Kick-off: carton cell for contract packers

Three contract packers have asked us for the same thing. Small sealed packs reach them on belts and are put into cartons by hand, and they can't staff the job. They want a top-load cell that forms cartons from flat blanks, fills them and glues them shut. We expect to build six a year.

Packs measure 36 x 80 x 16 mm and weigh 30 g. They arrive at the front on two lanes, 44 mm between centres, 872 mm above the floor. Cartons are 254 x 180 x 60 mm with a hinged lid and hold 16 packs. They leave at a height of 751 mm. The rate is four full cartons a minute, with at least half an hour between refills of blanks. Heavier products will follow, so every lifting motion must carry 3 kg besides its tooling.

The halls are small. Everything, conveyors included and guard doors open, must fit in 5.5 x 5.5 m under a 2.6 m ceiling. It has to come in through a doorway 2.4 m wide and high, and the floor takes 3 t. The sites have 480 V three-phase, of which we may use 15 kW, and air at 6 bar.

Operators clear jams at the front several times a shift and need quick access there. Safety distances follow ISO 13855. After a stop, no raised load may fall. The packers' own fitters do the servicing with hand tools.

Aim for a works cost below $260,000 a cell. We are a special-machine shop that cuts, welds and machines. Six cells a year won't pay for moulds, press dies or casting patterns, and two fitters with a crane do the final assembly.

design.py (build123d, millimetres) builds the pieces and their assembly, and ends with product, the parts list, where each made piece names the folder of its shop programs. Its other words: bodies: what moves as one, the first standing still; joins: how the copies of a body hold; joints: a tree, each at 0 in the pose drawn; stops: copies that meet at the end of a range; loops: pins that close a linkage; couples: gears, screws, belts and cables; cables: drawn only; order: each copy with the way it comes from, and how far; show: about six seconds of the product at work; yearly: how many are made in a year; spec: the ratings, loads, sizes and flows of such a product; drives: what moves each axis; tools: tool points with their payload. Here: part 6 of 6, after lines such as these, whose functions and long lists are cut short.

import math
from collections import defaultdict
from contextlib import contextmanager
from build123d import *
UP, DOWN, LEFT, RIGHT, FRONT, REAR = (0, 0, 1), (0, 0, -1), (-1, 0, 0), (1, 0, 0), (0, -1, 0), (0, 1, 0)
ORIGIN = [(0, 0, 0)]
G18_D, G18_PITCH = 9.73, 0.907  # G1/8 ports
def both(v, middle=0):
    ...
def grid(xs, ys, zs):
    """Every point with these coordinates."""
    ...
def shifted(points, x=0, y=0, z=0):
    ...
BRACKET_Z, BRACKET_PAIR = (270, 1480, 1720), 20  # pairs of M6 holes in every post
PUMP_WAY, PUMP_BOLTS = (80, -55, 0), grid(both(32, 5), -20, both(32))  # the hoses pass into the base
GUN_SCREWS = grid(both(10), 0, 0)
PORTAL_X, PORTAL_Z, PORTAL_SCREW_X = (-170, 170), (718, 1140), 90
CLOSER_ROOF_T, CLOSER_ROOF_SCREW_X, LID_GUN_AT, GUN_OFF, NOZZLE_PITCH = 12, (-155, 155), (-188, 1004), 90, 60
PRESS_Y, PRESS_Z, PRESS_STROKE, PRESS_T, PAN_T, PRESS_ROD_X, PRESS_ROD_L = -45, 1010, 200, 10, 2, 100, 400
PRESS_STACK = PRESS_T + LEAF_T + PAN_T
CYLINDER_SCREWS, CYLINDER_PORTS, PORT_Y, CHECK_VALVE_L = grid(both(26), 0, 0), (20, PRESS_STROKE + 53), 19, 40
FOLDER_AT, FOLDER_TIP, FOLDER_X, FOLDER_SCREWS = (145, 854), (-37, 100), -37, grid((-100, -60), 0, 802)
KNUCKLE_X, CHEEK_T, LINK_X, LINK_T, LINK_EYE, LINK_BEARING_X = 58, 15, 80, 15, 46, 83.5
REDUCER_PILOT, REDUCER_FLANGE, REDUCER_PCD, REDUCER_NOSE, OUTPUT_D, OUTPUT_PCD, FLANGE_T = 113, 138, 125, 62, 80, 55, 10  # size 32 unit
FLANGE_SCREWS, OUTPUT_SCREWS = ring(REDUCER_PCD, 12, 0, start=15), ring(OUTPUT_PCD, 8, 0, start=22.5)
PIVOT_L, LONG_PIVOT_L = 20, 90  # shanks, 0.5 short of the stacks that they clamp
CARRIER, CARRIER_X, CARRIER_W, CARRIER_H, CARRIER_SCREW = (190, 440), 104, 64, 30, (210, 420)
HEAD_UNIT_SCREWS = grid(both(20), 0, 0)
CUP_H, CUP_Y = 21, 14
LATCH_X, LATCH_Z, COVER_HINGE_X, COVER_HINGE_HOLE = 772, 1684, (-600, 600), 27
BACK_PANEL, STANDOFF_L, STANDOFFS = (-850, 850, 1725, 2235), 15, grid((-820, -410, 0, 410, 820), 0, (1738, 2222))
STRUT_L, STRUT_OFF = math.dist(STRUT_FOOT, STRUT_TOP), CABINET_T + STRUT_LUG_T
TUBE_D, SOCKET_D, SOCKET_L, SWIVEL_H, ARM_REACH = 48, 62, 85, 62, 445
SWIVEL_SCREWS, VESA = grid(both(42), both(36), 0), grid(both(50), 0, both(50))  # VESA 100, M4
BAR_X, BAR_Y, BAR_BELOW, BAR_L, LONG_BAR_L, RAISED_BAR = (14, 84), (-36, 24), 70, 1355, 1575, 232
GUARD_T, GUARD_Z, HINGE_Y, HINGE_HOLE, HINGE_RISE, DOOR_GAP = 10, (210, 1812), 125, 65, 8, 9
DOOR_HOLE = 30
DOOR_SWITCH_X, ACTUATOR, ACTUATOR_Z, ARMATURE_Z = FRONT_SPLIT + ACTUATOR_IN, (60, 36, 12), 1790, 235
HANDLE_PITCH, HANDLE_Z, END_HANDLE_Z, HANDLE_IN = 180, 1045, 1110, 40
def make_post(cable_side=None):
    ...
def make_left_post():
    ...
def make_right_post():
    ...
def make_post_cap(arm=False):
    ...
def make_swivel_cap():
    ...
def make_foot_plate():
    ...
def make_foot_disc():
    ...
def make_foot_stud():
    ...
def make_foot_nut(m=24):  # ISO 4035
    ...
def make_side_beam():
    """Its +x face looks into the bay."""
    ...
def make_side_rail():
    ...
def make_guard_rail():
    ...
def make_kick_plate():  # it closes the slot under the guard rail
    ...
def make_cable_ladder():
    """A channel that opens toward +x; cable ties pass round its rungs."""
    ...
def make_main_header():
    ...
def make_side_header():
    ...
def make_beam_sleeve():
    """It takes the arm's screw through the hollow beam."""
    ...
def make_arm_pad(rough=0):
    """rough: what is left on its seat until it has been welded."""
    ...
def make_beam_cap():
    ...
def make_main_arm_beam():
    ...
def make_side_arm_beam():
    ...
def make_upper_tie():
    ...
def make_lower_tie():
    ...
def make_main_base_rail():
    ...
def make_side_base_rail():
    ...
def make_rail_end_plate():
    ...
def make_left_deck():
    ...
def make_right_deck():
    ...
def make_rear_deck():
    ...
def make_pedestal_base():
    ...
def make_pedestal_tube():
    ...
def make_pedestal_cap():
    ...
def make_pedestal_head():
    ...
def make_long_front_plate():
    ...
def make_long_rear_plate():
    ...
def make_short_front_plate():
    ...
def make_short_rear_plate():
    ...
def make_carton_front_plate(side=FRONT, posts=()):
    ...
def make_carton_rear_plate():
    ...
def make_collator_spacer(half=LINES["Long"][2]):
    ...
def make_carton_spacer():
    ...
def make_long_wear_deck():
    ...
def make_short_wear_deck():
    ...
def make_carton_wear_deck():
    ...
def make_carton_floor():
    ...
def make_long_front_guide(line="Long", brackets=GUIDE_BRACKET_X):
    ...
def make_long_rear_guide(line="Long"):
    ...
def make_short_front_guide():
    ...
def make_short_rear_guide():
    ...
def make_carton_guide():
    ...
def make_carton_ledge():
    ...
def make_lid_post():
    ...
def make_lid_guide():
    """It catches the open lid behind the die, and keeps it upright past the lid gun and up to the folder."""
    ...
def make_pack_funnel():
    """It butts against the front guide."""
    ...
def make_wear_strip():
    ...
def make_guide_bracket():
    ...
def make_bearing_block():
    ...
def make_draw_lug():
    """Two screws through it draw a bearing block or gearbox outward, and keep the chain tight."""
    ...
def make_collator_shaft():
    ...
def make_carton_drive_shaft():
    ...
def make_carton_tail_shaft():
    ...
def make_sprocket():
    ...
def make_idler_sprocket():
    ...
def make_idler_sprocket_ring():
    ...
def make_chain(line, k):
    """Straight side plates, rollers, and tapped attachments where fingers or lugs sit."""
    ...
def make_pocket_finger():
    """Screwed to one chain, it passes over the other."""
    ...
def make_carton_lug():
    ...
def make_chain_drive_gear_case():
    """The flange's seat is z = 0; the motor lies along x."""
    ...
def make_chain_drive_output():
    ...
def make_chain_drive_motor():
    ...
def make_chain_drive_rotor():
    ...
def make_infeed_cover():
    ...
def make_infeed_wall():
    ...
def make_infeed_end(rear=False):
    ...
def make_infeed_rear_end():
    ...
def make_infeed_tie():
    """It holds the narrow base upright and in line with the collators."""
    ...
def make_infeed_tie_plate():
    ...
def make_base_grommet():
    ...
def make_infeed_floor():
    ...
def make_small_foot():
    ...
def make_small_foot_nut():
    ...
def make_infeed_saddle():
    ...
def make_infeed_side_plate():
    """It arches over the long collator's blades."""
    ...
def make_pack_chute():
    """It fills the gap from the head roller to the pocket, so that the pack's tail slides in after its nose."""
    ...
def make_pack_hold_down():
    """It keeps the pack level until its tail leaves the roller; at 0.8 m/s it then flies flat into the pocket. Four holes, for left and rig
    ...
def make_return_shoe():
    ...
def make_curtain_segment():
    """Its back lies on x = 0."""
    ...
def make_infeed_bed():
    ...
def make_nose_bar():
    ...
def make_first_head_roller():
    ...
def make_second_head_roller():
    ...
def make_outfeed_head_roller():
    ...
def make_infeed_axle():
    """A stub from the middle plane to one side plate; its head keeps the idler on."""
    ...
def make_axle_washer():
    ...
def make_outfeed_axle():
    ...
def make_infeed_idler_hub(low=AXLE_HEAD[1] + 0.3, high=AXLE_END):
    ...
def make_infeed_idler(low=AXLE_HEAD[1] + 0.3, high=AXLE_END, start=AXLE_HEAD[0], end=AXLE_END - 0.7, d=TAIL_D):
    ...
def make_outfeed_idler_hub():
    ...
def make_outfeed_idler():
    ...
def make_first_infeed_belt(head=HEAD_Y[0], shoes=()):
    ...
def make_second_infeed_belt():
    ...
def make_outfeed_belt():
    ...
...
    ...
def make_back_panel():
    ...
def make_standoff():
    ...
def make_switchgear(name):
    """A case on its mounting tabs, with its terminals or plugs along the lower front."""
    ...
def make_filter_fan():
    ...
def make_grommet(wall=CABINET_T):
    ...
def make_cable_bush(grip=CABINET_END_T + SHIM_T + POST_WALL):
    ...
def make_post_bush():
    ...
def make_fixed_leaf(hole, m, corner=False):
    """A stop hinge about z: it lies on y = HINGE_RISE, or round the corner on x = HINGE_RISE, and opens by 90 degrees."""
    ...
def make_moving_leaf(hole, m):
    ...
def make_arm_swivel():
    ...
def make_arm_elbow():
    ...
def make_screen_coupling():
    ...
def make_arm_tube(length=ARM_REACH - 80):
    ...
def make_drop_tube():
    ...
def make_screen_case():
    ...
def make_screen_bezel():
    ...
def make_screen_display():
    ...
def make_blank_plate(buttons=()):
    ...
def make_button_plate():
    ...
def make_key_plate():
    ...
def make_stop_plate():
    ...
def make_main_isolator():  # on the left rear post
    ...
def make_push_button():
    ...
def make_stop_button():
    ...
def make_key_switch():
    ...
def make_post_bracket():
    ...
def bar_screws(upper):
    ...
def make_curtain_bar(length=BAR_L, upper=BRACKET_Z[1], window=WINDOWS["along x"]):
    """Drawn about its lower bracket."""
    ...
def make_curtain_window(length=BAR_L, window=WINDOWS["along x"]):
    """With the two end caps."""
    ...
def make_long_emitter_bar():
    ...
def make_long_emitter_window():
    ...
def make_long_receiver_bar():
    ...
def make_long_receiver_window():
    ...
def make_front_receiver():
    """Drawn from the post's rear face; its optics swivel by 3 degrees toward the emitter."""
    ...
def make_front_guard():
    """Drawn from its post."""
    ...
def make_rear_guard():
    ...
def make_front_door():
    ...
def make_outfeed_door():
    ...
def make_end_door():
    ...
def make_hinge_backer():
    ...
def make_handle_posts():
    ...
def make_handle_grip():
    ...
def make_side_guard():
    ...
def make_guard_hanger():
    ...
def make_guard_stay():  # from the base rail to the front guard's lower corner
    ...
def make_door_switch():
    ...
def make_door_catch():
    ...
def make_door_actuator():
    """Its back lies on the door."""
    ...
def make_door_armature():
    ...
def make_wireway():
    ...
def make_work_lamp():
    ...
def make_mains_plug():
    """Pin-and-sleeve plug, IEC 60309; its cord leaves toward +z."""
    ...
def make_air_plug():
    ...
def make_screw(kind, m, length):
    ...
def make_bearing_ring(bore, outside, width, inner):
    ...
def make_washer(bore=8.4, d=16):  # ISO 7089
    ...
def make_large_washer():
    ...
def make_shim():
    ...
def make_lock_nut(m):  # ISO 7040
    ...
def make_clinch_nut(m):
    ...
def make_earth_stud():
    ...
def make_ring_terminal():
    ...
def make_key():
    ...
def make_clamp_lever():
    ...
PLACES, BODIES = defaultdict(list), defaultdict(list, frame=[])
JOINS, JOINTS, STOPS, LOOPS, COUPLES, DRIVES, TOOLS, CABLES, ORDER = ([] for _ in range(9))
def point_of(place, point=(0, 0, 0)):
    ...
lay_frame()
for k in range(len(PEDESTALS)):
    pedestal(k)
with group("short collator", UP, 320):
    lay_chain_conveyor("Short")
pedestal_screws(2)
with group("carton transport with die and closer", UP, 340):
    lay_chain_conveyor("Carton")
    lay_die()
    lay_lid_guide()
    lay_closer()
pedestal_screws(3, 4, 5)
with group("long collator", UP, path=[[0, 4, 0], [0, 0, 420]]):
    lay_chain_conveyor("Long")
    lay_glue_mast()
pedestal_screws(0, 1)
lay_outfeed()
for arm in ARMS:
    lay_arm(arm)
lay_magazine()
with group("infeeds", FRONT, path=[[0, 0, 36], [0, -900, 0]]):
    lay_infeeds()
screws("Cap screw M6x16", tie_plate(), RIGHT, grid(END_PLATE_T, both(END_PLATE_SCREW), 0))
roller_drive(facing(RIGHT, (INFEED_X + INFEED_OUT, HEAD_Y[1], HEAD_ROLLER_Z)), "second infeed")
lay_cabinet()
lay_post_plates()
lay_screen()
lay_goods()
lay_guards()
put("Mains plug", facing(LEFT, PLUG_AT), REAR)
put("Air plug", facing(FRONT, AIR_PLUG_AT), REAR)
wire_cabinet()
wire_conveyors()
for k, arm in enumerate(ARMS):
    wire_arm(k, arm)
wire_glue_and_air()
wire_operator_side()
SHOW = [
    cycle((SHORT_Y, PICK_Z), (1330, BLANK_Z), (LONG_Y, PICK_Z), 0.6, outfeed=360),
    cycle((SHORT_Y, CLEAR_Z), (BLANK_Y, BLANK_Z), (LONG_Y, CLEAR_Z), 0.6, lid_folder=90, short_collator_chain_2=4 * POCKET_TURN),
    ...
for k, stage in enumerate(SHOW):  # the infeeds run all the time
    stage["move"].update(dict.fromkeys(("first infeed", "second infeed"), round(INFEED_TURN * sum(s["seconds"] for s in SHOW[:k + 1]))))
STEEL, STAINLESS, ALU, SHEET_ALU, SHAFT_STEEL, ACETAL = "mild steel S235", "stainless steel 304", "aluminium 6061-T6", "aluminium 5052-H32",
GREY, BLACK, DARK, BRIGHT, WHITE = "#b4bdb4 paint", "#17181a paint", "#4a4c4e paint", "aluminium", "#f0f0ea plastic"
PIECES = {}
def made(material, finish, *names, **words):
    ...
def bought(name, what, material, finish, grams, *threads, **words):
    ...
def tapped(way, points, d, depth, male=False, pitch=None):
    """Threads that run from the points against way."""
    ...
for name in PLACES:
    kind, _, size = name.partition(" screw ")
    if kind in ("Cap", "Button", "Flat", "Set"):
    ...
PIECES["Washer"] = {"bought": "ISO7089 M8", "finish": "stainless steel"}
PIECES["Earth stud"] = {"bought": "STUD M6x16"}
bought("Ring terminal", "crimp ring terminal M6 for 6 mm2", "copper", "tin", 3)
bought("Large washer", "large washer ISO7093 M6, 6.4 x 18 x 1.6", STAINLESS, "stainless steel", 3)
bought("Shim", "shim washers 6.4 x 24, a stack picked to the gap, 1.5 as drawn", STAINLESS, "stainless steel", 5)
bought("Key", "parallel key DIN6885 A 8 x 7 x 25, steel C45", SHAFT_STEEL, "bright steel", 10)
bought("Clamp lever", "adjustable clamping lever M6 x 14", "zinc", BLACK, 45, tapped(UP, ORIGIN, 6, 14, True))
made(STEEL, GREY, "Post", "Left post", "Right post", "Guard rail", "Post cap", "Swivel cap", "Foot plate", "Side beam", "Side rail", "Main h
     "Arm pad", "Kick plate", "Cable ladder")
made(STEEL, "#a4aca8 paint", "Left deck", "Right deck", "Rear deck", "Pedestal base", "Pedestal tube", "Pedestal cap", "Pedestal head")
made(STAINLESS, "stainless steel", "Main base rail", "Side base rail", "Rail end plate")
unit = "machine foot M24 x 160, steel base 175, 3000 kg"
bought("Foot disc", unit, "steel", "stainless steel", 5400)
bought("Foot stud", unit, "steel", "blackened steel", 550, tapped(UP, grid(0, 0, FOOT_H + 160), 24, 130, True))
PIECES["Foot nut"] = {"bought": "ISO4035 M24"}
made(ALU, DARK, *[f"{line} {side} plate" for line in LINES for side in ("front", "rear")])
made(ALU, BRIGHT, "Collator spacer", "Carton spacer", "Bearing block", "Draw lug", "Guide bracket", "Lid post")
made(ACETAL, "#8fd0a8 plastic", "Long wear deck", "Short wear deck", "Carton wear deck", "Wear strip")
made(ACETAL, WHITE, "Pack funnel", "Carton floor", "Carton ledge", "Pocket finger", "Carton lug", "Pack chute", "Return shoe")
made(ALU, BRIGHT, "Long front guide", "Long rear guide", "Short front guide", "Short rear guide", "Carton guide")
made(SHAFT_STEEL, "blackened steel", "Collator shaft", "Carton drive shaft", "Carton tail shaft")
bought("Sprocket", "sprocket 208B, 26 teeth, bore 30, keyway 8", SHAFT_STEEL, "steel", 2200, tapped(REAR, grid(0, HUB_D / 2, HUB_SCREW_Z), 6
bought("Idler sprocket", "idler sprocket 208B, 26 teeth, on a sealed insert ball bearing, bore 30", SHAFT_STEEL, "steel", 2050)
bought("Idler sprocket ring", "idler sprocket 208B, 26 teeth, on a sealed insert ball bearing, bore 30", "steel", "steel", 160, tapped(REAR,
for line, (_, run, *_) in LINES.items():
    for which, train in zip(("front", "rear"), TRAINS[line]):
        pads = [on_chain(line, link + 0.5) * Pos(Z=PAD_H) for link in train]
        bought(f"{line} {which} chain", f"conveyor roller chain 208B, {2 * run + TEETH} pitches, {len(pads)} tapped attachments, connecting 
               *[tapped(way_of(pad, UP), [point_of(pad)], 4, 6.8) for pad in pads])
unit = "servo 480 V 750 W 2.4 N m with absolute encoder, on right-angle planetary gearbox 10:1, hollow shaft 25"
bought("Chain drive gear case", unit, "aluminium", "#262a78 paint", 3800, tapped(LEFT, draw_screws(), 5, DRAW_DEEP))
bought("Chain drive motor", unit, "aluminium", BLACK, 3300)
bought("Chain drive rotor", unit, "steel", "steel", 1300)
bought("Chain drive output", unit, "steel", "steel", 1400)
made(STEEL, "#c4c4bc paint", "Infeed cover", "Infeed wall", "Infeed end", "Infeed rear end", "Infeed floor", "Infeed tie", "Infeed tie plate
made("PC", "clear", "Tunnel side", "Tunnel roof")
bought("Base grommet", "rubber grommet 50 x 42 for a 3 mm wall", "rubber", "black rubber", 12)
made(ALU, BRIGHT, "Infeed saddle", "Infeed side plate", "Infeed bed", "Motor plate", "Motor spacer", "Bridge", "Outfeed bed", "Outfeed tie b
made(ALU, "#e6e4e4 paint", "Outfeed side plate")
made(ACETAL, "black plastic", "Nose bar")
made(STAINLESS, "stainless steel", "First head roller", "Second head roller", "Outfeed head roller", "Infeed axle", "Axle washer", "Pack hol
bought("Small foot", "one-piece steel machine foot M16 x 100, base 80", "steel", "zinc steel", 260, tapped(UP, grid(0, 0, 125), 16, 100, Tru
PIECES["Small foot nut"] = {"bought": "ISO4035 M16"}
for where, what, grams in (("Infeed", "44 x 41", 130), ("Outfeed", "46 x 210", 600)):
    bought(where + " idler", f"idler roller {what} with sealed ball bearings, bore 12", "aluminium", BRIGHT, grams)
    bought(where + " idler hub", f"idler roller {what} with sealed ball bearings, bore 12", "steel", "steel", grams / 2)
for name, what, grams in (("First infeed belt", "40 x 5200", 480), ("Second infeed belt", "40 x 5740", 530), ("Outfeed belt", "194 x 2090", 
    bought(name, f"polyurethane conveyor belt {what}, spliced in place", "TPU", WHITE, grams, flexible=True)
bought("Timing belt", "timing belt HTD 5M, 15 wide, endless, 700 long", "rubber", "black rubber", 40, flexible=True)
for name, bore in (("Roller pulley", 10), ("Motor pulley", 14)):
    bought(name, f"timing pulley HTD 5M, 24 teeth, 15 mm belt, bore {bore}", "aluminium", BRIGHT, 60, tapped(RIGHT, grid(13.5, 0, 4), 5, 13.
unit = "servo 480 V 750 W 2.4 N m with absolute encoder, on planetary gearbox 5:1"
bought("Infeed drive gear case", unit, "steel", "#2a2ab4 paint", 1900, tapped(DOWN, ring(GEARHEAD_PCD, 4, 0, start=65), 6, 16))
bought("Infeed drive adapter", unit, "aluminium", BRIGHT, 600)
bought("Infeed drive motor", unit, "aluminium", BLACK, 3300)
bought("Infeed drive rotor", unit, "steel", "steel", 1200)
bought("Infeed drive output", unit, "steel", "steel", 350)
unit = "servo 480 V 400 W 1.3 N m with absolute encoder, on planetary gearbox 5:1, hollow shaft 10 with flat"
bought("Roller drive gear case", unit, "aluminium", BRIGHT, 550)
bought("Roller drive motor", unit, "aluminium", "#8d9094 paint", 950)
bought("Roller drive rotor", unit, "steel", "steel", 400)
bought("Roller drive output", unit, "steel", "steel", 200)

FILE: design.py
bought("Photo eye", "diffuse photo-eye 24 V, M8 plug", "ABS", "#e8703a plastic", 25)
bought("Gap eye", "laser gap sensor 24 V with swivel head, M8 plug", "ABS", "#4a78d8 plastic", 25)
bought("Pump motor", "rotary-vane vacuum pump 480 V 370 W, 10 m3/h, -0.85 bar, with regulator, silencer and a check valve in each hose port", "steel", "#a89452 paint", 11000, tapped(REAR, PUMP_BOLTS, 6, 12, True))
bought("Pump housing", "rotary-vane vacuum pump 480 V 370 W, 10 m3/h, -0.85 bar, with regulator, silencer and a check valve in each hose port", "aluminium", BRIGHT, 3000, tapped(REAR, PUMP_BOLTS, 6, 14))
made(STAINLESS, "stainless steel", "Die wall", "Die plough", "Horn spacer", "Tab horn", "Lid guide", "Gun spacer", "Magazine table", "Stack pin", "Back rest", "Tucker pan", "Press rod", "Folder bar")
made("stainless spring steel 301", "stainless steel", "Die spring", "Tucker spring", flexible=True)
bought("Die button", "domed rest button 24 x 6 with stud M5 x 9", STAINLESS, "stainless steel", 18, tapped(UP, ORIGIN, 5, 9, True))
made(ALU, BRIGHT, "Glue mast", "Closer portal", "Folder portal", "Closer roof", "Press plate", "Folder arm")
bought("Carton", "folding carton 254 x 180 x 60, formed, lid open", "card", "#e6e2d6 paint", 70, prop=True)
bought("Blank stack", "bundle of flat carton blanks", "card", "#ecece4 paint", 9000, prop=True)
bought("Pack", "sealed pack 36 x 80 x 16", "PET", WHITE, 30, prop=True)
bought("Glue filter", "heated in-line hot-melt filter 240 V 100 W with thermostat", "aluminium", "grey steel", 700, tapped(FRONT, GUN_SCREWS, 5, 14))
bought("Tab gun", "electric hot-melt jet gun 240 V 150 W with thermostat and insulating cover", "aluminium", "grey steel", 550, tapped(DOWN, grid(0, both(10), 0), 5, 18))
bought("Lid gun", "electric hot-melt jet gun, two modules 60 apart, 240 V 200 W with thermostat and insulating cover", "aluminium", "grey steel", 800, tapped(FRONT, GUN_SCREWS, 5, 14))
bought("Glue melter", "hot-melt tank 4 l with gear pump, 480 V 3 kW, thermostat, thermal cut-out, pressure dump and two-channel stop input", "steel", "#b8b8b0 paint", 35000)
bought("Air unit", "filter-regulator with lockable shut-off and 24 V dump valve, 1/2 NPT", "aluminium", "grey plastic", 1800)
bought("Valve bank", "valve bank, eight 5/2 solenoid valves 24 V 1 W, fieldbus", "aluminium", "grey plastic", 1500)
bought("Guide bush", "flanged polymer bush 12 x 16 x 40", ACETAL, "black plastic", 9)
bought("Press cylinder", "round air cylinder 25 x 200, front flange, cushioned, two end switches, 295 N at 6 bar", "stainless steel", "stainless steel", 380,
       tapped(REAR, grid(0, PORT_Y, CYLINDER_PORTS[0]), G18_D, 6, pitch=G18_PITCH))
bought("Check valve", "pilot-operated check valve G1/8, push-in for 6 mm tube, pilot 4 mm", "brass", "nickel", 35, tapped(UP, ORIGIN, G18_D, 5.5, True, G18_PITCH))
bought("Press piston", "round air cylinder 25 x 200, front flange, cushioned, two end switches, 295 N at 6 bar", "stainless steel", "chrome", 300,
       tapped(DOWN, grid(0, 0, PRESS_Z + PRESS_STACK - PORTAL_Z[1] - CLOSER_ROOF_T), 6, 18))
bought("Folder actuator", "rotary air actuator 90 deg, 3.5 N m at 6 bar, two end switches", "aluminium", BRIGHT, 520)
bought("Folder vane", "rotary air actuator 90 deg, 3.5 N m at 6 bar, two end switches", "steel", "steel", 200, tapped(RIGHT, grid(FOLDER_X, both(12), 0), 4, 7.5))
made(ALU, BLACK, "Arm roof", "Shoulder plate", "Upper arm", "Forearm", "Forearm cover", "Knuckle", "Link", "Cheek", "Head plate")
made(ALU, BRIGHT, "Wide tool beam", "Short tool beam", "Tool rod", "Pick plate", "Plunger")
made(SHAFT_STEEL, "blackened steel", "Elbow hub", "Wrist pin", "Long link spacer")
made(STAINLESS, "stainless steel", "Link spacer", "Wrist spacer", "Wrist washer", "End washer")
made(ACETAL, "#cdbf8c plastic", "Manifold", "Mandrel end", "Mandrel side")
bought("Twin clip", "two-part pipe clamp for 10 and 14 mm", "PP", "black plastic", 30)
made("rubber NBR", "black rubber", "Manifold gasket")
PIECES["Dowel"] = {"bought": "ISO2338 6x16"}
bought("Diamond dowel", "diamond locating pin without shoulder, head 6 g6 x 8, shank 6 m6 x 8, hardened", "steel", "steel", 3)
bought("Shoulder screw", "pivot bolt, ground shank 12 x 20, thread M10 x 13, 12.9", "steel", "blackened steel", 40, tapped(UP, grid(0, 0, -PIVOT_L), 10, 13, True))
bought("Long shoulder screw", "pivot bolt, ground shank 12 x 90, thread M10 x 13, 12.9", "steel", "blackened steel", 100, tapped(UP, grid(0, 0, -LONG_PIVOT_L), 10, 13, True))
for part, grams in (("inner", 50), ("outer", 90)):
    bought(f"Knuckle bearing {part} ring", "thin-section ball bearing 61814-2RS, 70 x 90 x 10", "steel", "steel", grams)
bought("Cable chain", "energy chain 52 x 24 inside, 8 links with end brackets", "PA6-GF30", "black plastic", 210, tapped(DOWN, grid(CARRIER_SCREW, 0, LINK_T), 5, 12))
unit = "3/2 vacuum solenoid valve, on vacuum without current, with vacuum switch, 24 V 2 W"
bought("Head valve", unit, "aluminium", "#8d9094 paint", 280, tapped(DOWN, HEAD_UNIT_SCREWS, 5, 12))
bought("Head valve plugs", unit, "PA6", "#d8402c plastic", 25)
bought("Vacuum filter head", "vacuum filter G3/8 with port block", "PA6", "black plastic", 220, tapped(DOWN, HEAD_UNIT_SCREWS, 5, 12), tapped(RIGHT, grid(-36, 0, 79), 24, 10, pitch=1.5))
bought("Vacuum filter bowl", "vacuum filter G3/8 with port block", "aluminium", "chrome", 90, tapped(RIGHT, grid(-36, 0, 79), 24, 10, True, 1.5))
unit = "flat servo 480 V 750 W 2.4 N m with 24 V brake and absolute encoder, on strain wave reducer unit 32, high-torque, 100:1, 178 N m, with cross-roller bearing"
bought("Arm drive gear case", unit, "steel", BLACK, 1700)
bought("Arm drive motor", unit, "aluminium", BLACK, 1900)
bought("Arm drive rotor", unit, "steel", "steel", 750)
bought("Arm drive output", unit, "steel", "steel", 1500, tapped(DOWN, shifted(OUTPUT_SCREWS, z=-REDUCER_NOSE), 8, 18))
bought("Suction cup", "bellows suction cup 20 mm, 1.5 folds, silicone, M5 male, 11 N", "silicone", "translucent white", 4, tapped(UP, grid(0, 0, 4.5), 5, 4.5, True))

bought("Vacuum fitting", "push-in fitting G1/8 for 8 mm tube", "brass", "nickel", 14, tapped(UP, ORIGIN, G18_D, 6, True, G18_PITCH))
made(STEEL, "#c0c8c0 paint", "Cabinet shell", "Cabinet end", "Cabinet cover", "Strut lug")
made(SHEET_ALU, BRIGHT, "Back panel")
made(STAINLESS, "stainless steel", "Arm tube", "Drop tube", "Hinge backer")
made(ALU, BLACK, "Blank plate", "Button plate", "Key plate", "Stop plate")
made(STEEL, BLACK, "Post bracket")
made(STEEL, GREY, "Guard hanger", "Guard stay")
made("PC", "clear", "Front guard", "Rear guard", "Front door", "Outfeed door", "End door")
made("PC", "#a48c5e plastic", "Side guard")
PIECES["Standoff"] = {"bought": f"STANDOFF M6x{STANDOFF_L}"}
barrel = lambda top, long: tapped(UP, grid(0, 0, top), 22, long, True, 1.5)
for part, grams, threads in (("barrel", 70, barrel(0, 30)), ("plug", 45, []), ("cam", 20, [])):
    bought("Latch " + part, "quarter-turn cam latch M22, long barrel, slotted", "zinc", "chrome", grams, threads)
bought("Panel nut", "panel nut M22 x 1.5", "brass", "nickel", 7, tapped(UP, ORIGIN, 22, 5, pitch=1.5))
for name, what, finish in (("Start button", "green push button", "#2c7a48 plastic"), ("Reset button", "blue push button", "#3a48a8 plastic"),
                           ("Stop button", "latching emergency stop, two NC contacts,", "#c0201c plastic"), ("Key switch", "key selector switch", "chrome")):
    bought(name, what + " 22 mm, 24 V", "PA6", finish, 45, barrel(0, 20))
for name, what, finish, grams in (("Servo drive", "two-axis servo drive 480 V, 2 x 3 A (9 A peak), safe stop 1, safely limited speed, braking resistor, brake outputs", "black plastic", 3400), ("Line filter", "line filter 480 V 30 A", BRIGHT, 1600),
                                  ("Contactor", "safety contactor 480 V 32 A, coil 24 V", "grey plastic", 550), ("Breaker row", "ten three-pole circuit breakers 480 V with bus bars on DIN rail", WHITE, 3900),
                                  ("Main fuses", "three-pole fuse block 480 V 30 A", "grey plastic", 1100), ("Motion controller", "logic and motion controller 24 V 40 W with I/O", "black plastic", 2200),
                                  ("Safety controller", "two-channel safety controller 24 V", "#d8b820 plastic", 600), ("Network switch", "managed network switch 24 V, 8 ports", "grey plastic", 450),
                                  ("Power supply", "power supply 480 V to 24 V 20 A", BRIGHT, 1400), ("Terminal row", "terminal blocks with 24 V fuses and earth bar on DIN rail", "grey plastic", 1500)):
    bought(name, what, "PC", finish, grams)
bought("Filter fan", "filter fan 120 x 25, 24 V 4 W", "PBT-GF30", "black plastic", 190)
bought("Cable bush", "rubber grommet 25 x 20 for walls of 10 to 12 mm", "rubber", "black rubber", 4)
bought("Post bush", "rubber grommet 25 x 20 for a 6 mm wall", "rubber", "black rubber", 3)
bought("Main isolator", "enclosed lockable isolator switch 480 V 32 A", "PC", "grey plastic", 900)
for part, finish, grams in (("tube", BLACK, 220), ("rod", "chrome", 150)):
    bought("Gas spring " + part, "damped gas spring 8/19, 300 N, stroke 170, with eyes, self-locking when extended", "steel", finish, grams)
bought("Strut pin", "shoulder screw ISO7379 8 x 16, thread M6", "steel", "blackened steel", 14, tapped(UP, ORIGIN, 6, 11, True))
bought("Strut post", "male-female hexagon spacer M6 x 14, 13 across flats", "steel", "zinc steel", 16, tapped(UP, ORIGIN, 6, 12, True), tapped(UP, grid(0, 0, STRUT_OFF), 6, 12))
bought("Front receiver", "safety light curtain receiver, slim, 1345 long, type 4, 24 V 5 W", "aluminium", "#e6c41c paint", 1900)
bought("Curtain segment", "safety light curtain cascade segment, transceiver, slim, 150 long, type 4, 24 V 1 W", "aluminium", BLACK, 110)
bought("Door catch", "door stop with magnetic hold, 60 N", "PA6", "#505458 plastic", 180)
bought("Grommet", "split cable entry for a 50 mm hole, with sealing inserts that grip each cable, IP54", "rubber", "black rubber", 30)
for kind, what, grams in (("Cover", "70 x 82", 90), ("Flat", "70 x 123", 130), ("Corner", "70 x 79 x 44, for a corner", 130)):
    for leaf in ("fixed", "moving"):
        bought(f"{kind} hinge {leaf} leaf", f"stop hinge {what}, opens 90 deg", "zinc", BLACK, grams)
bought("Arm swivel", "support arm top joint for 48 mm tube", "aluminium", "#34363a paint", 900, tapped(UP, grid(0, 20 - SOCKET_L, SWIVEL_H + SOCKET_D / 2), 8, 7))
bought("Arm elbow", "support arm elbow for 48 mm tube", "aluminium", "#62666c paint", 600, tapped(UP, grid(0, SOCKET_L - 20, SOCKET_D / 2), 8, 7), tapped(REAR, grid(0, SOCKET_D / 2 + 0.5, -SOCKET_L), 8, 7))
bought("Screen coupling", "support arm coupling for 48 mm tube, VESA 100", "aluminium", "#62666c paint", 750, tapped(REAR, grid(0, SOCKET_D / 2 + 1, 78), 8, 8))
unit = "27 inch touch panel PC 24 V 60 W"
bought("Screen case", unit, "aluminium", BRIGHT, 6500, tapped(REAR, VESA, 4, 10))
bought("Screen bezel", unit, "PC", "#3c3c5c plastic", 200)
bought("Screen display", unit, "glass", "#a8c4ff plastic", 1800)
for name, what, length, upper in (("Curtain", "transceiver", BAR_L, BRACKET_Z[1]), ("Long emitter", "emitter", LONG_BAR_L, BRACKET_Z[2]), ("Long receiver", "receiver", LONG_BAR_L, BRACKET_Z[2])):
    unit = f"safety light curtain {what} {length} long, type 4, 24 V 5 W"
    bought(name + " bar", unit, "aluminium", "#e6c41c paint", 2.6 * length, tapped(REAR, bar_screws(upper), 6, 12))
    bought(name + " window", unit, "PC", "black plastic", 250)
bought("Handle posts", "tubular guard handle 180", "PA6", "black plastic", 90, tapped(DOWN, grid(0, both(HANDLE_PITCH / 2), 0), 6, 16))
bought("Handle grip", "tubular guard handle 180", "aluminium", BRIGHT, 80)
bought("Door switch", "safety door switch with magnetic hold, 24 V, two channels", "PA6", "#505458 plastic", 220)
for name, what in (("Door actuator", "coded actuator with armature plate for the safety door switch"), ("Door armature", "armature plate for the magnetic door stop")):
    bought(name, what, "steel", "nickel", 180, tapped(DOWN, grid(both(BRACKET_PAIR), 0, 0), 6, ACTUATOR[2]))
bought("Wireway", "steel wireway 60 x 60 with latched lid and flanges", "steel", "#c4cac8 paint", 5200)
bought("Work lamp", "LED machine lamp 24 V 12 W", "PC", WHITE, 380)
bought("Mains plug", "pin-and-sleeve plug IEC 60309, 480 V 30 A, three poles and earth", "PA6", "#b02420 plastic", 320)
bought("Air plug", "quick-coupling plug, 1/2 inch hose", "brass", "nickel", 60)


def copies(name, piece):
    return [place * piece for place in PLACES[name]]


if __name__ == "__main__":
    assembly = Compound(children=[
        *copies("Left post", make_left_post()),  # Left post
        *copies("Foot plate", make_foot_plate()),  # Foot plate
        *copies("Post cap", make_post_cap()),  # Post cap
        *copies("Side beam", make_side_beam()),  # Side beam
        *copies("Side rail", make_side_rail()),  # Side rail
        *copies("Guard rail", make_guard_rail()),  # Guard rail
        *copies("Kick plate", make_kick_plate()),  # Kick plate
        *copies("Cable ladder", make_cable_ladder()),  # Cable ladder
        *copies("Right post", make_right_post()),  # Right post
        *copies("Main header", make_main_header()),  # Main header
        *copies("Swivel cap", make_swivel_cap()),  # Swivel cap
        *copies("Main arm beam", make_main_arm_beam()),  # Main arm beam
        *copies("Beam sleeve", make_beam_sleeve()),  # Beam sleeve
        *copies("Arm pad", make_arm_pad()),  # Arm pad
        *copies("Beam cap", make_beam_cap()),  # Beam cap
        *copies("Foot disc", make_foot_disc()),  # Foot disc
        *copies("Foot stud", make_foot_stud()),  # Foot stud
        *copies("Foot nut", make_foot_nut()),  # Foot nut
        *copies("Post", make_post()),  # Post
        *copies("Side header", make_side_header()),  # Side header
        *copies("Side arm beam", make_side_arm_beam()),  # Side arm beam
        *copies("Upper tie", make_upper_tie()),  # Upper tie
        *copies("Lower tie", make_lower_tie()),  # Lower tie
        *copies("Main base rail", make_main_base_rail()),  # Main base rail
        *copies("Rail end plate", make_rail_end_plate()),  # Rail end plate
        *copies("Shim", make_shim()),  # Shim
        *copies("Side base rail", make_side_base_rail()),  # Side base rail
        *copies("Left deck", make_left_deck()),  # Left deck
        *copies("Right deck", make_right_deck()),  # Right deck
        *copies("Rear deck", make_rear_deck()),  # Rear deck
        *copies("Ring terminal", make_ring_terminal()),  # Ring terminal
        *copies("Pedestal base", make_pedestal_base()),  # Pedestal base
        *copies("Pedestal tube", make_pedestal_tube()),  # Pedestal tube
        *copies("Pedestal cap", make_pedestal_cap()),  # Pedestal cap
        *copies("Pedestal head", make_pedestal_head()),  # Pedestal head
        *copies("Short rear plate", make_short_rear_plate()),  # Short rear plate
        *copies("Collator spacer", make_collator_spacer()),  # Collator spacer
        *copies("Short wear deck", make_short_wear_deck()),  # Short wear deck
        *copies("Chain drive gear case", make_chain_drive_gear_case()),  # Chain drive gear case
        *copies("Chain drive motor", make_chain_drive_motor()),  # Chain drive motor
        *copies("Chain drive rotor", make_chain_drive_rotor()),  # Chain drive rotor
        *copies("Chain drive output", make_chain_drive_output()),  # Chain drive output
        *copies("Washer", make_washer()),  # Washer
        *copies("Collator shaft", make_collator_shaft()),  # Collator shaft
        *copies("Key", make_key()),  # Key
        *copies("Sprocket", make_sprocket()),  # Sprocket
        *copies("Idler sprocket", make_idler_sprocket()),  # Idler sprocket
        *copies("Idler sprocket ring", make_idler_sprocket_ring()),  # Idler sprocket ring
        *copies("Bearing block", make_bearing_block()),  # Bearing block
        *copies("Bearing 6205 inner ring", make_bearing_ring(25, 52, 15, True)),  # Bearing 6205 inner ring
        *copies("Bearing 6205 outer ring", make_bearing_ring(25, 52, 15, False)),  # Bearing 6205 outer ring
        *copies("Draw lug", make_draw_lug()),  # Draw lug
        *copies("Short front plate", make_short_front_plate()),  # Short front plate
        *copies("Short front chain", make_chain("Short", 0)),  # Short front chain
        *copies("Pocket finger", make_pocket_finger()),  # Pocket finger
        *copies("Short rear chain", make_chain("Short", 1)),  # Short rear chain
        *copies("Short front guide", make_short_front_guide()),  # Short front guide
        *copies("Short rear guide", make_short_rear_guide()),  # Short rear guide
        *copies("Pack funnel", make_pack_funnel()),  # Pack funnel
        *copies("Carton rear plate", make_carton_rear_plate()),  # Carton rear plate
        *copies("Carton spacer", make_carton_spacer()),  # Carton spacer
        *copies("Carton wear deck", make_carton_wear_deck()),  # Carton wear deck
        *copies("Carton tail shaft", make_carton_tail_shaft()),  # Carton tail shaft
        *copies("Carton drive shaft", make_carton_drive_shaft()),  # Carton drive shaft
        *copies("Carton front plate", make_carton_front_plate()),  # Carton front plate
        *copies("Carton floor", make_carton_floor()),  # Carton floor
        *copies("Carton front chain", make_chain("Carton", 0)),  # Carton front chain
        *copies("Carton lug", make_carton_lug()),  # Carton lug
        *copies("Carton rear chain", make_chain("Carton", 1)),  # Carton rear chain
        *copies("Carton ledge", make_carton_ledge()),  # Carton ledge
        *copies("Carton guide", make_carton_guide()),  # Carton guide
        *copies("Die spring", make_die_spring()),  # Die spring
        *copies("Die button", make_die_button()),  # Die button
        *copies("Lock nut M5", make_lock_nut(5)),  # Lock nut M5
        *copies("Die wall", make_die_wall()),  # Die wall
        *copies("Large washer", make_large_washer()),  # Large washer
        *copies("Lock nut M6", make_lock_nut(6)),  # Lock nut M6
        *copies("Die plough", make_die_plough()),  # Die plough
        *copies("Tab horn", make_tab_horn()),  # Tab horn
        *copies("Horn spacer", make_horn_spacer()),  # Horn spacer
        *copies("Lid post", make_lid_post()),  # Lid post
        *copies("Lid guide", make_lid_guide()),  # Lid guide
        *copies("Closer portal", make_closer_portal()),  # Closer portal
        *copies("Folder portal", make_folder_portal()),  # Folder portal
        *copies("Gun spacer", make_gun_spacer()),  # Gun spacer
        *copies("Lid gun", make_lid_gun()),  # Lid gun
        *copies("Folder actuator", make_folder_actuator()),  # Folder actuator
        *copies("Folder vane", make_folder_vane()),  # Folder vane
        *copies("Folder arm", make_folder_arm()),  # Folder arm
        *copies("Folder bar", make_folder_bar()),  # Folder bar
        *copies("Closer roof", make_closer_roof()),  # Closer roof
        *copies("Guide bush", make_guide_bush()),  # Guide bush
        *copies("Press cylinder", make_press_cylinder()),  # Press cylinder
        *copies("Press piston", make_press_piston()),  # Press piston
        *copies("Check valve", make_check_valve()),  # Check valve
        *copies("Press rod", make_press_rod()),  # Press rod
        *copies("Tucker pan", make_tucker_pan()),  # Tucker pan
        *copies("Tucker spring", make_tucker_spring()),  # Tucker spring
        *copies("Press plate", make_press_plate()),  # Press plate
        *copies("Long rear plate", make_long_rear_plate()),  # Long rear plate
        *copies("Long wear deck", make_long_wear_deck()),  # Long wear deck
        *copies("Long front plate", make_long_front_plate()),  # Long front plate
        *copies("Long front chain", make_chain("Long", 0)),  # Long front chain
        *copies("Long rear chain", make_chain("Long", 1)),  # Long rear chain
        *copies("Wear strip", make_wear_strip()),  # Wear strip
        *copies("Long front guide", make_long_front_guide()),  # Long front guide
        *copies("Long rear guide", make_long_rear_guide()),  # Long rear guide
        *copies("Guide bracket", make_guide_bracket()),  # Guide bracket
        *copies("Glue mast", make_glue_mast()),  # Glue mast
        *copies("Glue filter", make_glue_filter()),  # Glue filter
        *copies("Outfeed side plate", make_outfeed_side_plate()),  # Outfeed side plate
        *copies("Bearing 6900 inner ring", make_bearing_ring(10, 22, 6, True)),  # Bearing 6900 inner ring
        *copies("Bearing 6900 outer ring", make_bearing_ring(10, 22, 6, False)),  # Bearing 6900 outer ring
        *copies("Outfeed bed", make_outfeed_bed()),  # Outfeed bed
        *copies("Outfeed tie bar", make_outfeed_tie_bar()),  # Outfeed tie bar
        *copies("Outfeed stand", make_outfeed_stand()),  # Outfeed stand
        *copies("Small foot", make_small_foot()),  # Small foot
        *copies("Small foot nut", make_small_foot_nut()),  # Small foot nut
        *copies("Outfeed head roller", make_outfeed_head_roller()),  # Outfeed head roller
        *copies("Outfeed axle", make_outfeed_axle()),  # Outfeed axle
        *copies("Outfeed idler", make_outfeed_idler()),  # Outfeed idler
        *copies("Outfeed idler hub", make_outfeed_idler_hub()),  # Outfeed idler hub
        *copies("Outfeed belt", make_outfeed_belt()),  # Outfeed belt
        *copies("Roller drive gear case", make_roller_drive_gear_case()),  # Roller drive gear case
        *copies("Roller drive motor", make_roller_drive_motor()),  # Roller drive motor
        *copies("Roller drive rotor", make_roller_drive_rotor()),  # Roller drive rotor
        *copies("Roller drive output", make_roller_drive_output()),  # Roller drive output
        *copies("Outfeed guide", make_outfeed_guide()),  # Outfeed guide
        *copies("Tunnel side", make_tunnel_side()),  # Tunnel side
        *copies("Tunnel roof", make_tunnel_roof()),  # Tunnel roof
        *copies("Leg foot", make_leg_foot()),  # Leg foot
        *copies("Outfeed leg", make_outfeed_leg()),  # Outfeed leg
        *copies("Leg arm", make_leg_arm()),  # Leg arm
        *copies("Clamp lever", make_clamp_lever()),  # Clamp lever
        *copies("Shoulder plate", make_shoulder_plate()),  # Shoulder plate
        *copies("Arm roof", make_arm_roof()),  # Arm roof
        *copies("Dowel", make_dowel()),  # Dowel
        *copies("Diamond dowel", make_diamond_dowel()),  # Diamond dowel
        *copies("Arm drive gear case", make_arm_drive_gear_case()),  # Arm drive gear case
        *copies("Arm drive motor", make_arm_drive_motor()),  # Arm drive motor
        *copies("Arm drive rotor", make_arm_drive_rotor()),  # Arm drive rotor
        *copies("Arm drive output", make_arm_drive_output()),  # Arm drive output
        *copies("Upper arm", make_upper_arm()),  # Upper arm
        *copies("Twin clip", make_twin_clip()),  # Twin clip
        *copies("Knuckle", make_knuckle()),  # Knuckle
        *copies("Knuckle bearing inner ring", make_knuckle_bearing_inner_ring()),  # Knuckle bearing inner ring
        *copies("Knuckle bearing outer ring", make_knuckle_bearing_outer_ring()),  # Knuckle bearing outer ring
        *copies("Elbow hub", make_elbow_hub()),  # Elbow hub
        *copies("Forearm", make_forearm()),  # Forearm
        *copies("Wrist spacer", make_wrist_spacer()),  # Wrist spacer
        *copies("Bearing 6004 inner ring", make_bearing_ring(20, 42, 12, True)),  # Bearing 6004 inner ring
        *copies("Bearing 6004 outer ring", make_bearing_ring(20, 42, 12, False)),  # Bearing 6004 outer ring
        *copies("Forearm cover", make_forearm_cover()),  # Forearm cover
        *copies("Wrist washer", make_wrist_washer()),  # Wrist washer
        *copies("Head plate", make_head_plate()),  # Head plate
        *copies("Cheek", make_cheek()),  # Cheek
        *copies("Head valve", make_head_valve()),  # Head valve
        *copies("Head valve plugs", make_head_valve_plugs()),  # Head valve plugs
        *copies("Vacuum filter head", make_vacuum_filter_head()),  # Vacuum filter head
        *copies("Vacuum filter bowl", make_vacuum_filter_bowl()),  # Vacuum filter bowl
        *copies("Wrist pin", make_wrist_pin()),  # Wrist pin
        *copies("End washer", make_end_washer()),  # End washer
        *copies("Link spacer", make_link_spacer()),  # Link spacer
        *copies("Link", make_link()),  # Link
        *copies("Bearing 6201 inner ring", make_bearing_ring(12, 32, 10, True)),  # Bearing 6201 inner ring
        *copies("Bearing 6201 outer ring", make_bearing_ring(12, 32, 10, False)),  # Bearing 6201 outer ring
        *copies("Cable chain", make_cable_chain()),  # Cable chain
        *copies("Long link spacer", make_long_link_spacer()),  # Long link spacer
        *copies("Long shoulder screw", make_long_shoulder_screw()),  # Long shoulder screw
        *copies("Shoulder screw", make_shoulder_screw()),  # Shoulder screw
        *copies("Wide tool beam", make_wide_tool_beam()),  # Wide tool beam
        *copies("Tool rod", make_tool_rod()),  # Tool rod
        *copies("Manifold", make_manifold()),  # Manifold
        *copies("Suction cup", make_suction_cup()),  # Suction cup
        *copies("Manifold gasket", make_manifold_gasket()),  # Manifold gasket
        *copies("Pick plate", make_pick_plate()),  # Pick plate
        *copies("Vacuum fitting", make_vacuum_fitting()),  # Vacuum fitting
        *copies("Short tool beam", make_short_tool_beam()),  # Short tool beam
        *copies("Plunger", make_plunger()),  # Plunger
        *copies("Mandrel end", make_mandrel_end()),  # Mandrel end
        *copies("Mandrel side", make_mandrel_side()),  # Mandrel side
        *copies("Glue melter", make_glue_melter()),  # Glue melter
        *copies("Air unit", make_air_unit()),  # Air unit
        *copies("Valve bank", make_valve_bank()),  # Valve bank
        *copies("Magazine table", make_magazine_table()),  # Magazine table
        *copies("Stack pin", make_stack_pin()),  # Stack pin
        *copies("Back rest", make_back_rest()),  # Back rest
        *copies("Tab gun", make_tab_gun()),  # Tab gun
        *copies("Lock nut M8", make_lock_nut(8)),  # Lock nut M8
        *copies("Infeed floor", make_infeed_floor()),  # Infeed floor
        *copies("Infeed end", make_infeed_end()),  # Infeed end
        *copies("Infeed rear end", make_infeed_rear_end()),  # Infeed rear end
        *copies("Earth stud", make_earth_stud()),  # Earth stud
        *copies("Infeed tie", make_infeed_tie()),  # Infeed tie
        *copies("Infeed tie plate", make_infeed_tie_plate()),  # Infeed tie plate
        *copies("Infeed wall", make_infeed_wall()),  # Infeed wall
        *copies("Infeed cover", make_infeed_cover()),  # Infeed cover
        *copies("Clinch nut M6", make_clinch_nut(6)),  # Clinch nut M6
        *copies("Clinch nut M4", make_clinch_nut(4)),  # Clinch nut M4
        *copies("Base grommet", make_base_grommet()),  # Base grommet
        *copies("Stop plate", make_stop_plate()),  # Stop plate
        *copies("Stop button", make_stop_button()),  # Stop button
        *copies("Panel nut", make_panel_nut()),  # Panel nut
        *copies("Pump motor", make_pump_motor()),  # Pump motor
        *copies("Pump housing", make_pump_housing()),  # Pump housing
        *copies("Infeed saddle", make_infeed_saddle()),  # Infeed saddle
        *copies("Infeed side plate", make_infeed_side_plate()),  # Infeed side plate
        *copies("Pack chute", make_pack_chute()),  # Pack chute
        *copies("Return shoe", make_return_shoe()),  # Return shoe
        *copies("Pack hold down", make_pack_hold_down()),  # Pack hold down
        *copies("Curtain segment", make_curtain_segment()),  # Curtain segment

        *copies("Infeed bed", make_infeed_bed()),  # Infeed bed
        *copies("Nose bar", make_nose_bar()),  # Nose bar
        *copies("First head roller", make_first_head_roller()),  # First head roller
        *copies("Second head roller", make_second_head_roller()),  # Second head roller
        *copies("Infeed axle", make_infeed_axle()),  # Infeed axle
        *copies("Infeed idler", make_infeed_idler()),  # Infeed idler
        *copies("Infeed idler hub", make_infeed_idler_hub()),  # Infeed idler hub
        *copies("Axle washer", make_axle_washer()),  # Axle washer
        *copies("First infeed belt", make_first_infeed_belt()),  # First infeed belt
        *copies("Second infeed belt", make_second_infeed_belt()),  # Second infeed belt
        *copies("Roller pulley", make_roller_pulley()),  # Roller pulley
        *copies("Motor spacer", make_motor_spacer()),  # Motor spacer
        *copies("Motor plate", make_motor_plate()),  # Motor plate
        *copies("Infeed drive gear case", make_infeed_drive_gear_case()),  # Infeed drive gear case
        *copies("Infeed drive motor", make_infeed_drive_motor()),  # Infeed drive motor
        *copies("Infeed drive rotor", make_infeed_drive_rotor()),  # Infeed drive rotor
        *copies("Infeed drive output", make_infeed_drive_output()),  # Infeed drive output
        *copies("Infeed drive adapter", make_infeed_drive_adapter()),  # Infeed drive adapter
        *copies("Motor pulley", make_motor_pulley()),  # Motor pulley
        *copies("Timing belt", make_timing_belt()),  # Timing belt
        *copies("Lane guide", make_lane_guide()),  # Lane guide
        *copies("Guide hanger", make_guide_hanger()),  # Guide hanger
        *copies("Bridge", make_bridge()),  # Bridge
        *copies("Gap eye", make_gap_eye()),  # Gap eye
        *copies("Photo eye", make_photo_eye()),  # Photo eye
        *copies("Cabinet shell", make_cabinet_shell()),  # Cabinet shell
        *copies("Cabinet end", make_cabinet_end()),  # Cabinet end
        *copies("Standoff", make_standoff()),  # Standoff
        *copies("Grommet", make_grommet()),  # Grommet
        *copies("Filter fan", make_filter_fan()),  # Filter fan
        *copies("Back panel", make_back_panel()),  # Back panel
        *copies("Servo drive", make_switchgear("Servo drive")),  # Servo drive
        *copies("Line filter", make_switchgear("Line filter")),  # Line filter
        *copies("Contactor", make_switchgear("Contactor")),  # Contactor
        *copies("Breaker row", make_switchgear("Breaker row")),  # Breaker row
        *copies("Main fuses", make_switchgear("Main fuses")),  # Main fuses
        *copies("Motion controller", make_switchgear("Motion controller")),  # Motion controller
        *copies("Safety controller", make_switchgear("Safety controller")),  # Safety controller
        *copies("Network switch", make_switchgear("Network switch")),  # Network switch
        *copies("Power supply", make_switchgear("Power supply")),  # Power supply
        *copies("Terminal row", make_switchgear("Terminal row")),  # Terminal row
        *copies("Post bush", make_post_bush()),  # Post bush
        *copies("Cable bush", make_cable_bush()),  # Cable bush
        *copies("Strut post", make_strut_post()),  # Strut post
        *copies("Gas spring tube", make_gas_spring_tube()),  # Gas spring tube
        *copies("Gas spring rod", make_gas_spring_rod()),  # Gas spring rod
        *copies("Strut pin", make_strut_pin()),  # Strut pin
        *copies("Cabinet cover", make_cabinet_cover()),  # Cabinet cover
        *copies("Strut lug", make_strut_lug()),  # Strut lug
        *copies("Latch barrel", make_latch_barrel()),  # Latch barrel
        *copies("Latch plug", make_latch_plug()),  # Latch plug
        *copies("Latch cam", make_latch_cam()),  # Latch cam
        *copies("Cover hinge fixed leaf", make_fixed_leaf(COVER_HINGE_HOLE, 4)),  # Cover hinge fixed leaf
        *copies("Cover hinge moving leaf", make_moving_leaf(COVER_HINGE_HOLE, 4)),  # Cover hinge moving leaf
        *copies("Key plate", make_key_plate()),  # Key plate
        *copies("Key switch", make_key_switch()),  # Key switch
        *copies("Main isolator", make_main_isolator()),  # Main isolator
        *copies("Button plate", make_button_plate()),  # Button plate
        *copies("Start button", make_push_button()),  # Start button
        *copies("Reset button", make_push_button()),  # Reset button
        *copies("Blank plate", make_blank_plate()),  # Blank plate
        *copies("Arm swivel", make_arm_swivel()),  # Arm swivel
        *copies("Arm tube", make_arm_tube()),  # Arm tube
        *copies("Arm elbow", make_arm_elbow()),  # Arm elbow
        *copies("Drop tube", make_drop_tube()),  # Drop tube
        *copies("Screen case", make_screen_case()),  # Screen case
        *copies("Screen bezel", make_screen_bezel()),  # Screen bezel
        *copies("Screen display", make_screen_display()),  # Screen display
        *copies("Screen coupling", make_screen_coupling()),  # Screen coupling
        *copies("Blank stack", make_blank_stack()),  # Blank stack
        *copies("Carton", make_carton()),  # Carton
        *copies("Pack", make_pack()),  # Pack
        *copies("Wireway", make_wireway()),  # Wireway
        *copies("Work lamp", make_work_lamp()),  # Work lamp
        *copies("Door switch", make_door_switch()),  # Door switch
        *copies("Door catch", make_door_catch()),  # Door catch
        *copies("Front receiver", make_front_receiver()),  # Front receiver
        *copies("Post bracket", make_post_bracket()),  # Post bracket
        *copies("Curtain bar", make_curtain_bar()),  # Curtain bar
        *copies("Curtain window", make_curtain_window()),  # Curtain window
        *copies("Long emitter bar", make_long_emitter_bar()),  # Long emitter bar
        *copies("Long emitter window", make_long_emitter_window()),  # Long emitter window
        *copies("Long receiver bar", make_long_receiver_bar()),  # Long receiver bar
        *copies("Long receiver window", make_long_receiver_window()),  # Long receiver window
        *copies("Guard hanger", make_guard_hanger()),  # Guard hanger
        *copies("Guard stay", make_guard_stay()),  # Guard stay
        *copies("Front guard", make_front_guard()),  # Front guard
        *copies("Rear guard", make_rear_guard()),  # Rear guard
        *copies("Side guard", make_side_guard()),  # Side guard
        *copies("Front door", make_front_door()),  # Front door
        *copies("Corner hinge fixed leaf", make_fixed_leaf(HINGE_HOLE, 6, corner=True)),  # Corner hinge fixed leaf
        *copies("Corner hinge moving leaf", make_moving_leaf(DOOR_HOLE, 6)),  # Corner hinge moving leaf
        *copies("Hinge backer", make_hinge_backer()),  # Hinge backer
        *copies("Handle posts", make_handle_posts()),  # Handle posts
        *copies("Handle grip", make_handle_grip()),  # Handle grip
        *copies("Door actuator", make_door_actuator()),  # Door actuator
        *copies("Outfeed door", make_outfeed_door()),  # Outfeed door
        *copies("Flat hinge fixed leaf", make_fixed_leaf(HINGE_HOLE, 6)),  # Flat hinge fixed leaf
        *copies("Flat hinge moving leaf", make_moving_leaf(DOOR_HOLE, 6)),  # Flat hinge moving leaf
        *copies("Door armature", make_door_armature()),  # Door armature
        *copies("End door", make_end_door()),  # End door
        *copies("Mains plug", make_mains_plug()),  # Mains plug
        *copies("Air plug", make_air_plug()),  # Air plug
        *copies("Button screw M4x10", make_screw("Button", 4, 10)),  # Button screw M4x10
        *copies("Button screw M4x12", make_screw("Button", 4, 12)),  # Button screw M4x12
        *copies("Button screw M4x20", make_screw("Button", 4, 20)),  # Button screw M4x20
        *copies("Button screw M5x10", make_screw("Button", 5, 10)),  # Button screw M5x10
        *copies("Button screw M5x14", make_screw("Button", 5, 14)),  # Button screw M5x14
        *copies("Button screw M5x20", make_screw("Button", 5, 20)),  # Button screw M5x20
        *copies("Button screw M5x25", make_screw("Button", 5, 25)),  # Button screw M5x25
        *copies("Button screw M5x45", make_screw("Button", 5, 45)),  # Button screw M5x45
        *copies("Button screw M5x50", make_screw("Button", 5, 50)),  # Button screw M5x50
        *copies("Button screw M5x8", make_screw("Button", 5, 8)),  # Button screw M5x8
        *copies("Button screw M6x10", make_screw("Button", 6, 10)),  # Button screw M6x10
        *copies("Button screw M6x12", make_screw("Button", 6, 12)),  # Button screw M6x12
        *copies("Button screw M6x16", make_screw("Button", 6, 16)),  # Button screw M6x16
        *copies("Button screw M6x18", make_screw("Button", 6, 18)),  # Button screw M6x18
        *copies("Button screw M6x20", make_screw("Button", 6, 20)),  # Button screw M6x20
        *copies("Button screw M6x22", make_screw("Button", 6, 22)),  # Button screw M6x22
        *copies("Button screw M6x25", make_screw("Button", 6, 25)),  # Button screw M6x25
        *copies("Button screw M6x30", make_screw("Button", 6, 30)),  # Button screw M6x30
        *copies("Button screw M8x16", make_screw("Button", 8, 16)),  # Button screw M8x16
        *copies("Button screw M8x25", make_screw("Button", 8, 25)),  # Button screw M8x25
        *copies("Button screw M8x30", make_screw("Button", 8, 30)),  # Button screw M8x30
        *copies("Cap screw M10x110", make_screw("Cap", 10, 110)),  # Cap screw M10x110
        *copies("Cap screw M10x25", make_screw("Cap", 10, 25)),  # Cap screw M10x25
        *copies("Cap screw M4x12", make_screw("Cap", 4, 12)),  # Cap screw M4x12
        *copies("Cap screw M4x14", make_screw("Cap", 4, 14)),  # Cap screw M4x14
        *copies("Cap screw M4x16", make_screw("Cap", 4, 16)),  # Cap screw M4x16
        *copies("Cap screw M4x20", make_screw("Cap", 4, 20)),  # Cap screw M4x20
        *copies("Cap screw M4x25", make_screw("Cap", 4, 25)),  # Cap screw M4x25
        *copies("Cap screw M4x30", make_screw("Cap", 4, 30)),  # Cap screw M4x30
        *copies("Cap screw M5x100", make_screw("Cap", 5, 100)),  # Cap screw M5x100
        *copies("Cap screw M5x110", make_screw("Cap", 5, 110)),  # Cap screw M5x110
        *copies("Cap screw M5x16", make_screw("Cap", 5, 16)),  # Cap screw M5x16
        *copies("Cap screw M5x20", make_screw("Cap", 5, 20)),  # Cap screw M5x20
        *copies("Cap screw M5x25", make_screw("Cap", 5, 25)),  # Cap screw M5x25
        *copies("Cap screw M5x35", make_screw("Cap", 5, 35)),  # Cap screw M5x35
        *copies("Cap screw M5x50", make_screw("Cap", 5, 50)),  # Cap screw M5x50
        *copies("Cap screw M5x60", make_screw("Cap", 5, 60)),  # Cap screw M5x60
        *copies("Cap screw M6x10", make_screw("Cap", 6, 10)),  # Cap screw M6x10
        *copies("Cap screw M6x12", make_screw("Cap", 6, 12)),  # Cap screw M6x12
        *copies("Cap screw M6x16", make_screw("Cap", 6, 16)),  # Cap screw M6x16
        *copies("Cap screw M6x20", make_screw("Cap", 6, 20)),  # Cap screw M6x20
        *copies("Cap screw M6x25", make_screw("Cap", 6, 25)),  # Cap screw M6x25
        *copies("Cap screw M6x30", make_screw("Cap", 6, 30)),  # Cap screw M6x30
        *copies("Cap screw M6x35", make_screw("Cap", 6, 35)),  # Cap screw M6x35
        *copies("Cap screw M6x40", make_screw("Cap", 6, 40)),  # Cap screw M6x40
        *copies("Cap screw M6x50", make_screw("Cap", 6, 50)),  # Cap screw M6x50
        *copies("Cap screw M8x160", make_screw("Cap", 8, 160)),  # Cap screw M8x160
        *copies("Cap screw M8x18", make_screw("Cap", 8, 18)),  # Cap screw M8x18
        *copies("Cap screw M8x20", make_screw("Cap", 8, 20)),  # Cap screw M8x20
        *copies("Cap screw M8x25", make_screw("Cap", 8, 25)),  # Cap screw M8x25
        *copies("Cap screw M8x35", make_screw("Cap", 8, 35)),  # Cap screw M8x35
        *copies("Flat screw M10x40", make_screw("Flat", 10, 40)),  # Flat screw M10x40
        *copies("Flat screw M4x12", make_screw("Flat", 4, 12)),  # Flat screw M4x12
        *copies("Flat screw M5x16", make_screw("Flat", 5, 16)),  # Flat screw M5x16
        *copies("Flat screw M5x20", make_screw("Flat", 5, 20)),  # Flat screw M5x20
        *copies("Flat screw M5x40", make_screw("Flat", 5, 40)),  # Flat screw M5x40
        *copies("Flat screw M6x25", make_screw("Flat", 6, 25)),  # Flat screw M6x25
        *copies("Flat screw M8x30", make_screw("Flat", 8, 30)),  # Flat screw M8x30
        *copies("Flat screw M8x45", make_screw("Flat", 8, 45)),  # Flat screw M8x45
        *copies("Set screw M5x6", make_screw("Set", 5, 6)),  # Set screw M5x6
        *copies("Set screw M5x8", make_screw("Set", 5, 8)),  # Set screw M5x8
        *copies("Set screw M6x12", make_screw("Set", 6, 12)),  # Set screw M6x12
        *copies("Set screw M6x6", make_screw("Set", 6, 6)),  # Set screw M6x6
        *copies("Set screw M8x8", make_screw("Set", 8, 8)),  # Set screw M8x8
    ])

product = {
    "name": "Top-load carton forming, loading and closing cell",
    "yearly": 6,
    "pieces": PIECES,
    "bodies": BODIES,
    "joins": JOINS,
    "joints": JOINTS,
    "stops": STOPS,
    "loops": LOOPS,
    "couples": COUPLES,
    "drives": DRIVES,
    "tools": TOOLS,
    # 480 V, three phases and earth, 30 A, in 6 mm2 up to the breakers: plug, isolator, fuses, line filter. Each load has its own breaker: the melter (4 A), the vacuum pump (1 A),
    #   the 24 V supply (1 A) and, behind two contactors in series, seven two-axis servo drives (3 A, 9 A peak an axis).
    # The melter heats three filters and three guns, and fires the guns, through cores in the six hoses.
    # 24 V, 20 A: through fused terminals to controllers, switch, screen, fans, lamp, valves and brakes.
    # Earth: the bar in the terminal row, with a wire each to cabinet, cover, both bays and the infeed base; motors and melter through their cables.
    # Servo drive 1: both infeeds; 2: long collator; 3: short collator; 4: carton transport and outfeed; 5 to 7: shoulder and elbow of
    #   transfer, former and loader. One orange hybrid cable (1.5 mm2, 15 A) takes power, encoder and, on the arms, the 24 V brake to each motor.
    # Motion controller: the blue eye, aimed across at the right lane, and the orange eye over the left lane; the valve bank; each head's valve and
    #   vacuum switch. The leads of the end switches on press and folder run with their tubes, and the melter's trigger cores in its cord
    # Safety controller, two channels: stop buttons, key switches, light curtains and door switches. A trip is a category 1 stop: the drives
    #   brake every axis into their resistors (a chain in 0.1 s); after 0.3 s their torque goes off, the arms' brakes fall in and both contactors open.
    #   At once it vents the air unit, and by its own lead stops the melter's pump, locks out the guns and dumps the glue pressure.
    #   The vacuum stays and the check valve holds the press, so nothing drops. Over the long collator the transfer arm's speed is safely limited.
    #   In a power cut the head valves stay on vacuum, which the hoses store behind the check valves at the pump.
    "cables": CABLES,
    "order": ORDER,
    "show": SHOW,
    "spec": {"grams": 2200000, "volts": 480, "watts": 15000,
             "flows": [{"of": "air", "bar": 0.6, "in": point_of(PLACES["Suction cup"][0], (0, 0, 2 - CUP_H)), "out": point_of(PLACES["Vacuum fitting"][0], (0, 0, 16)), "bore": 2}]},  # 0.6 bar under ambient
}
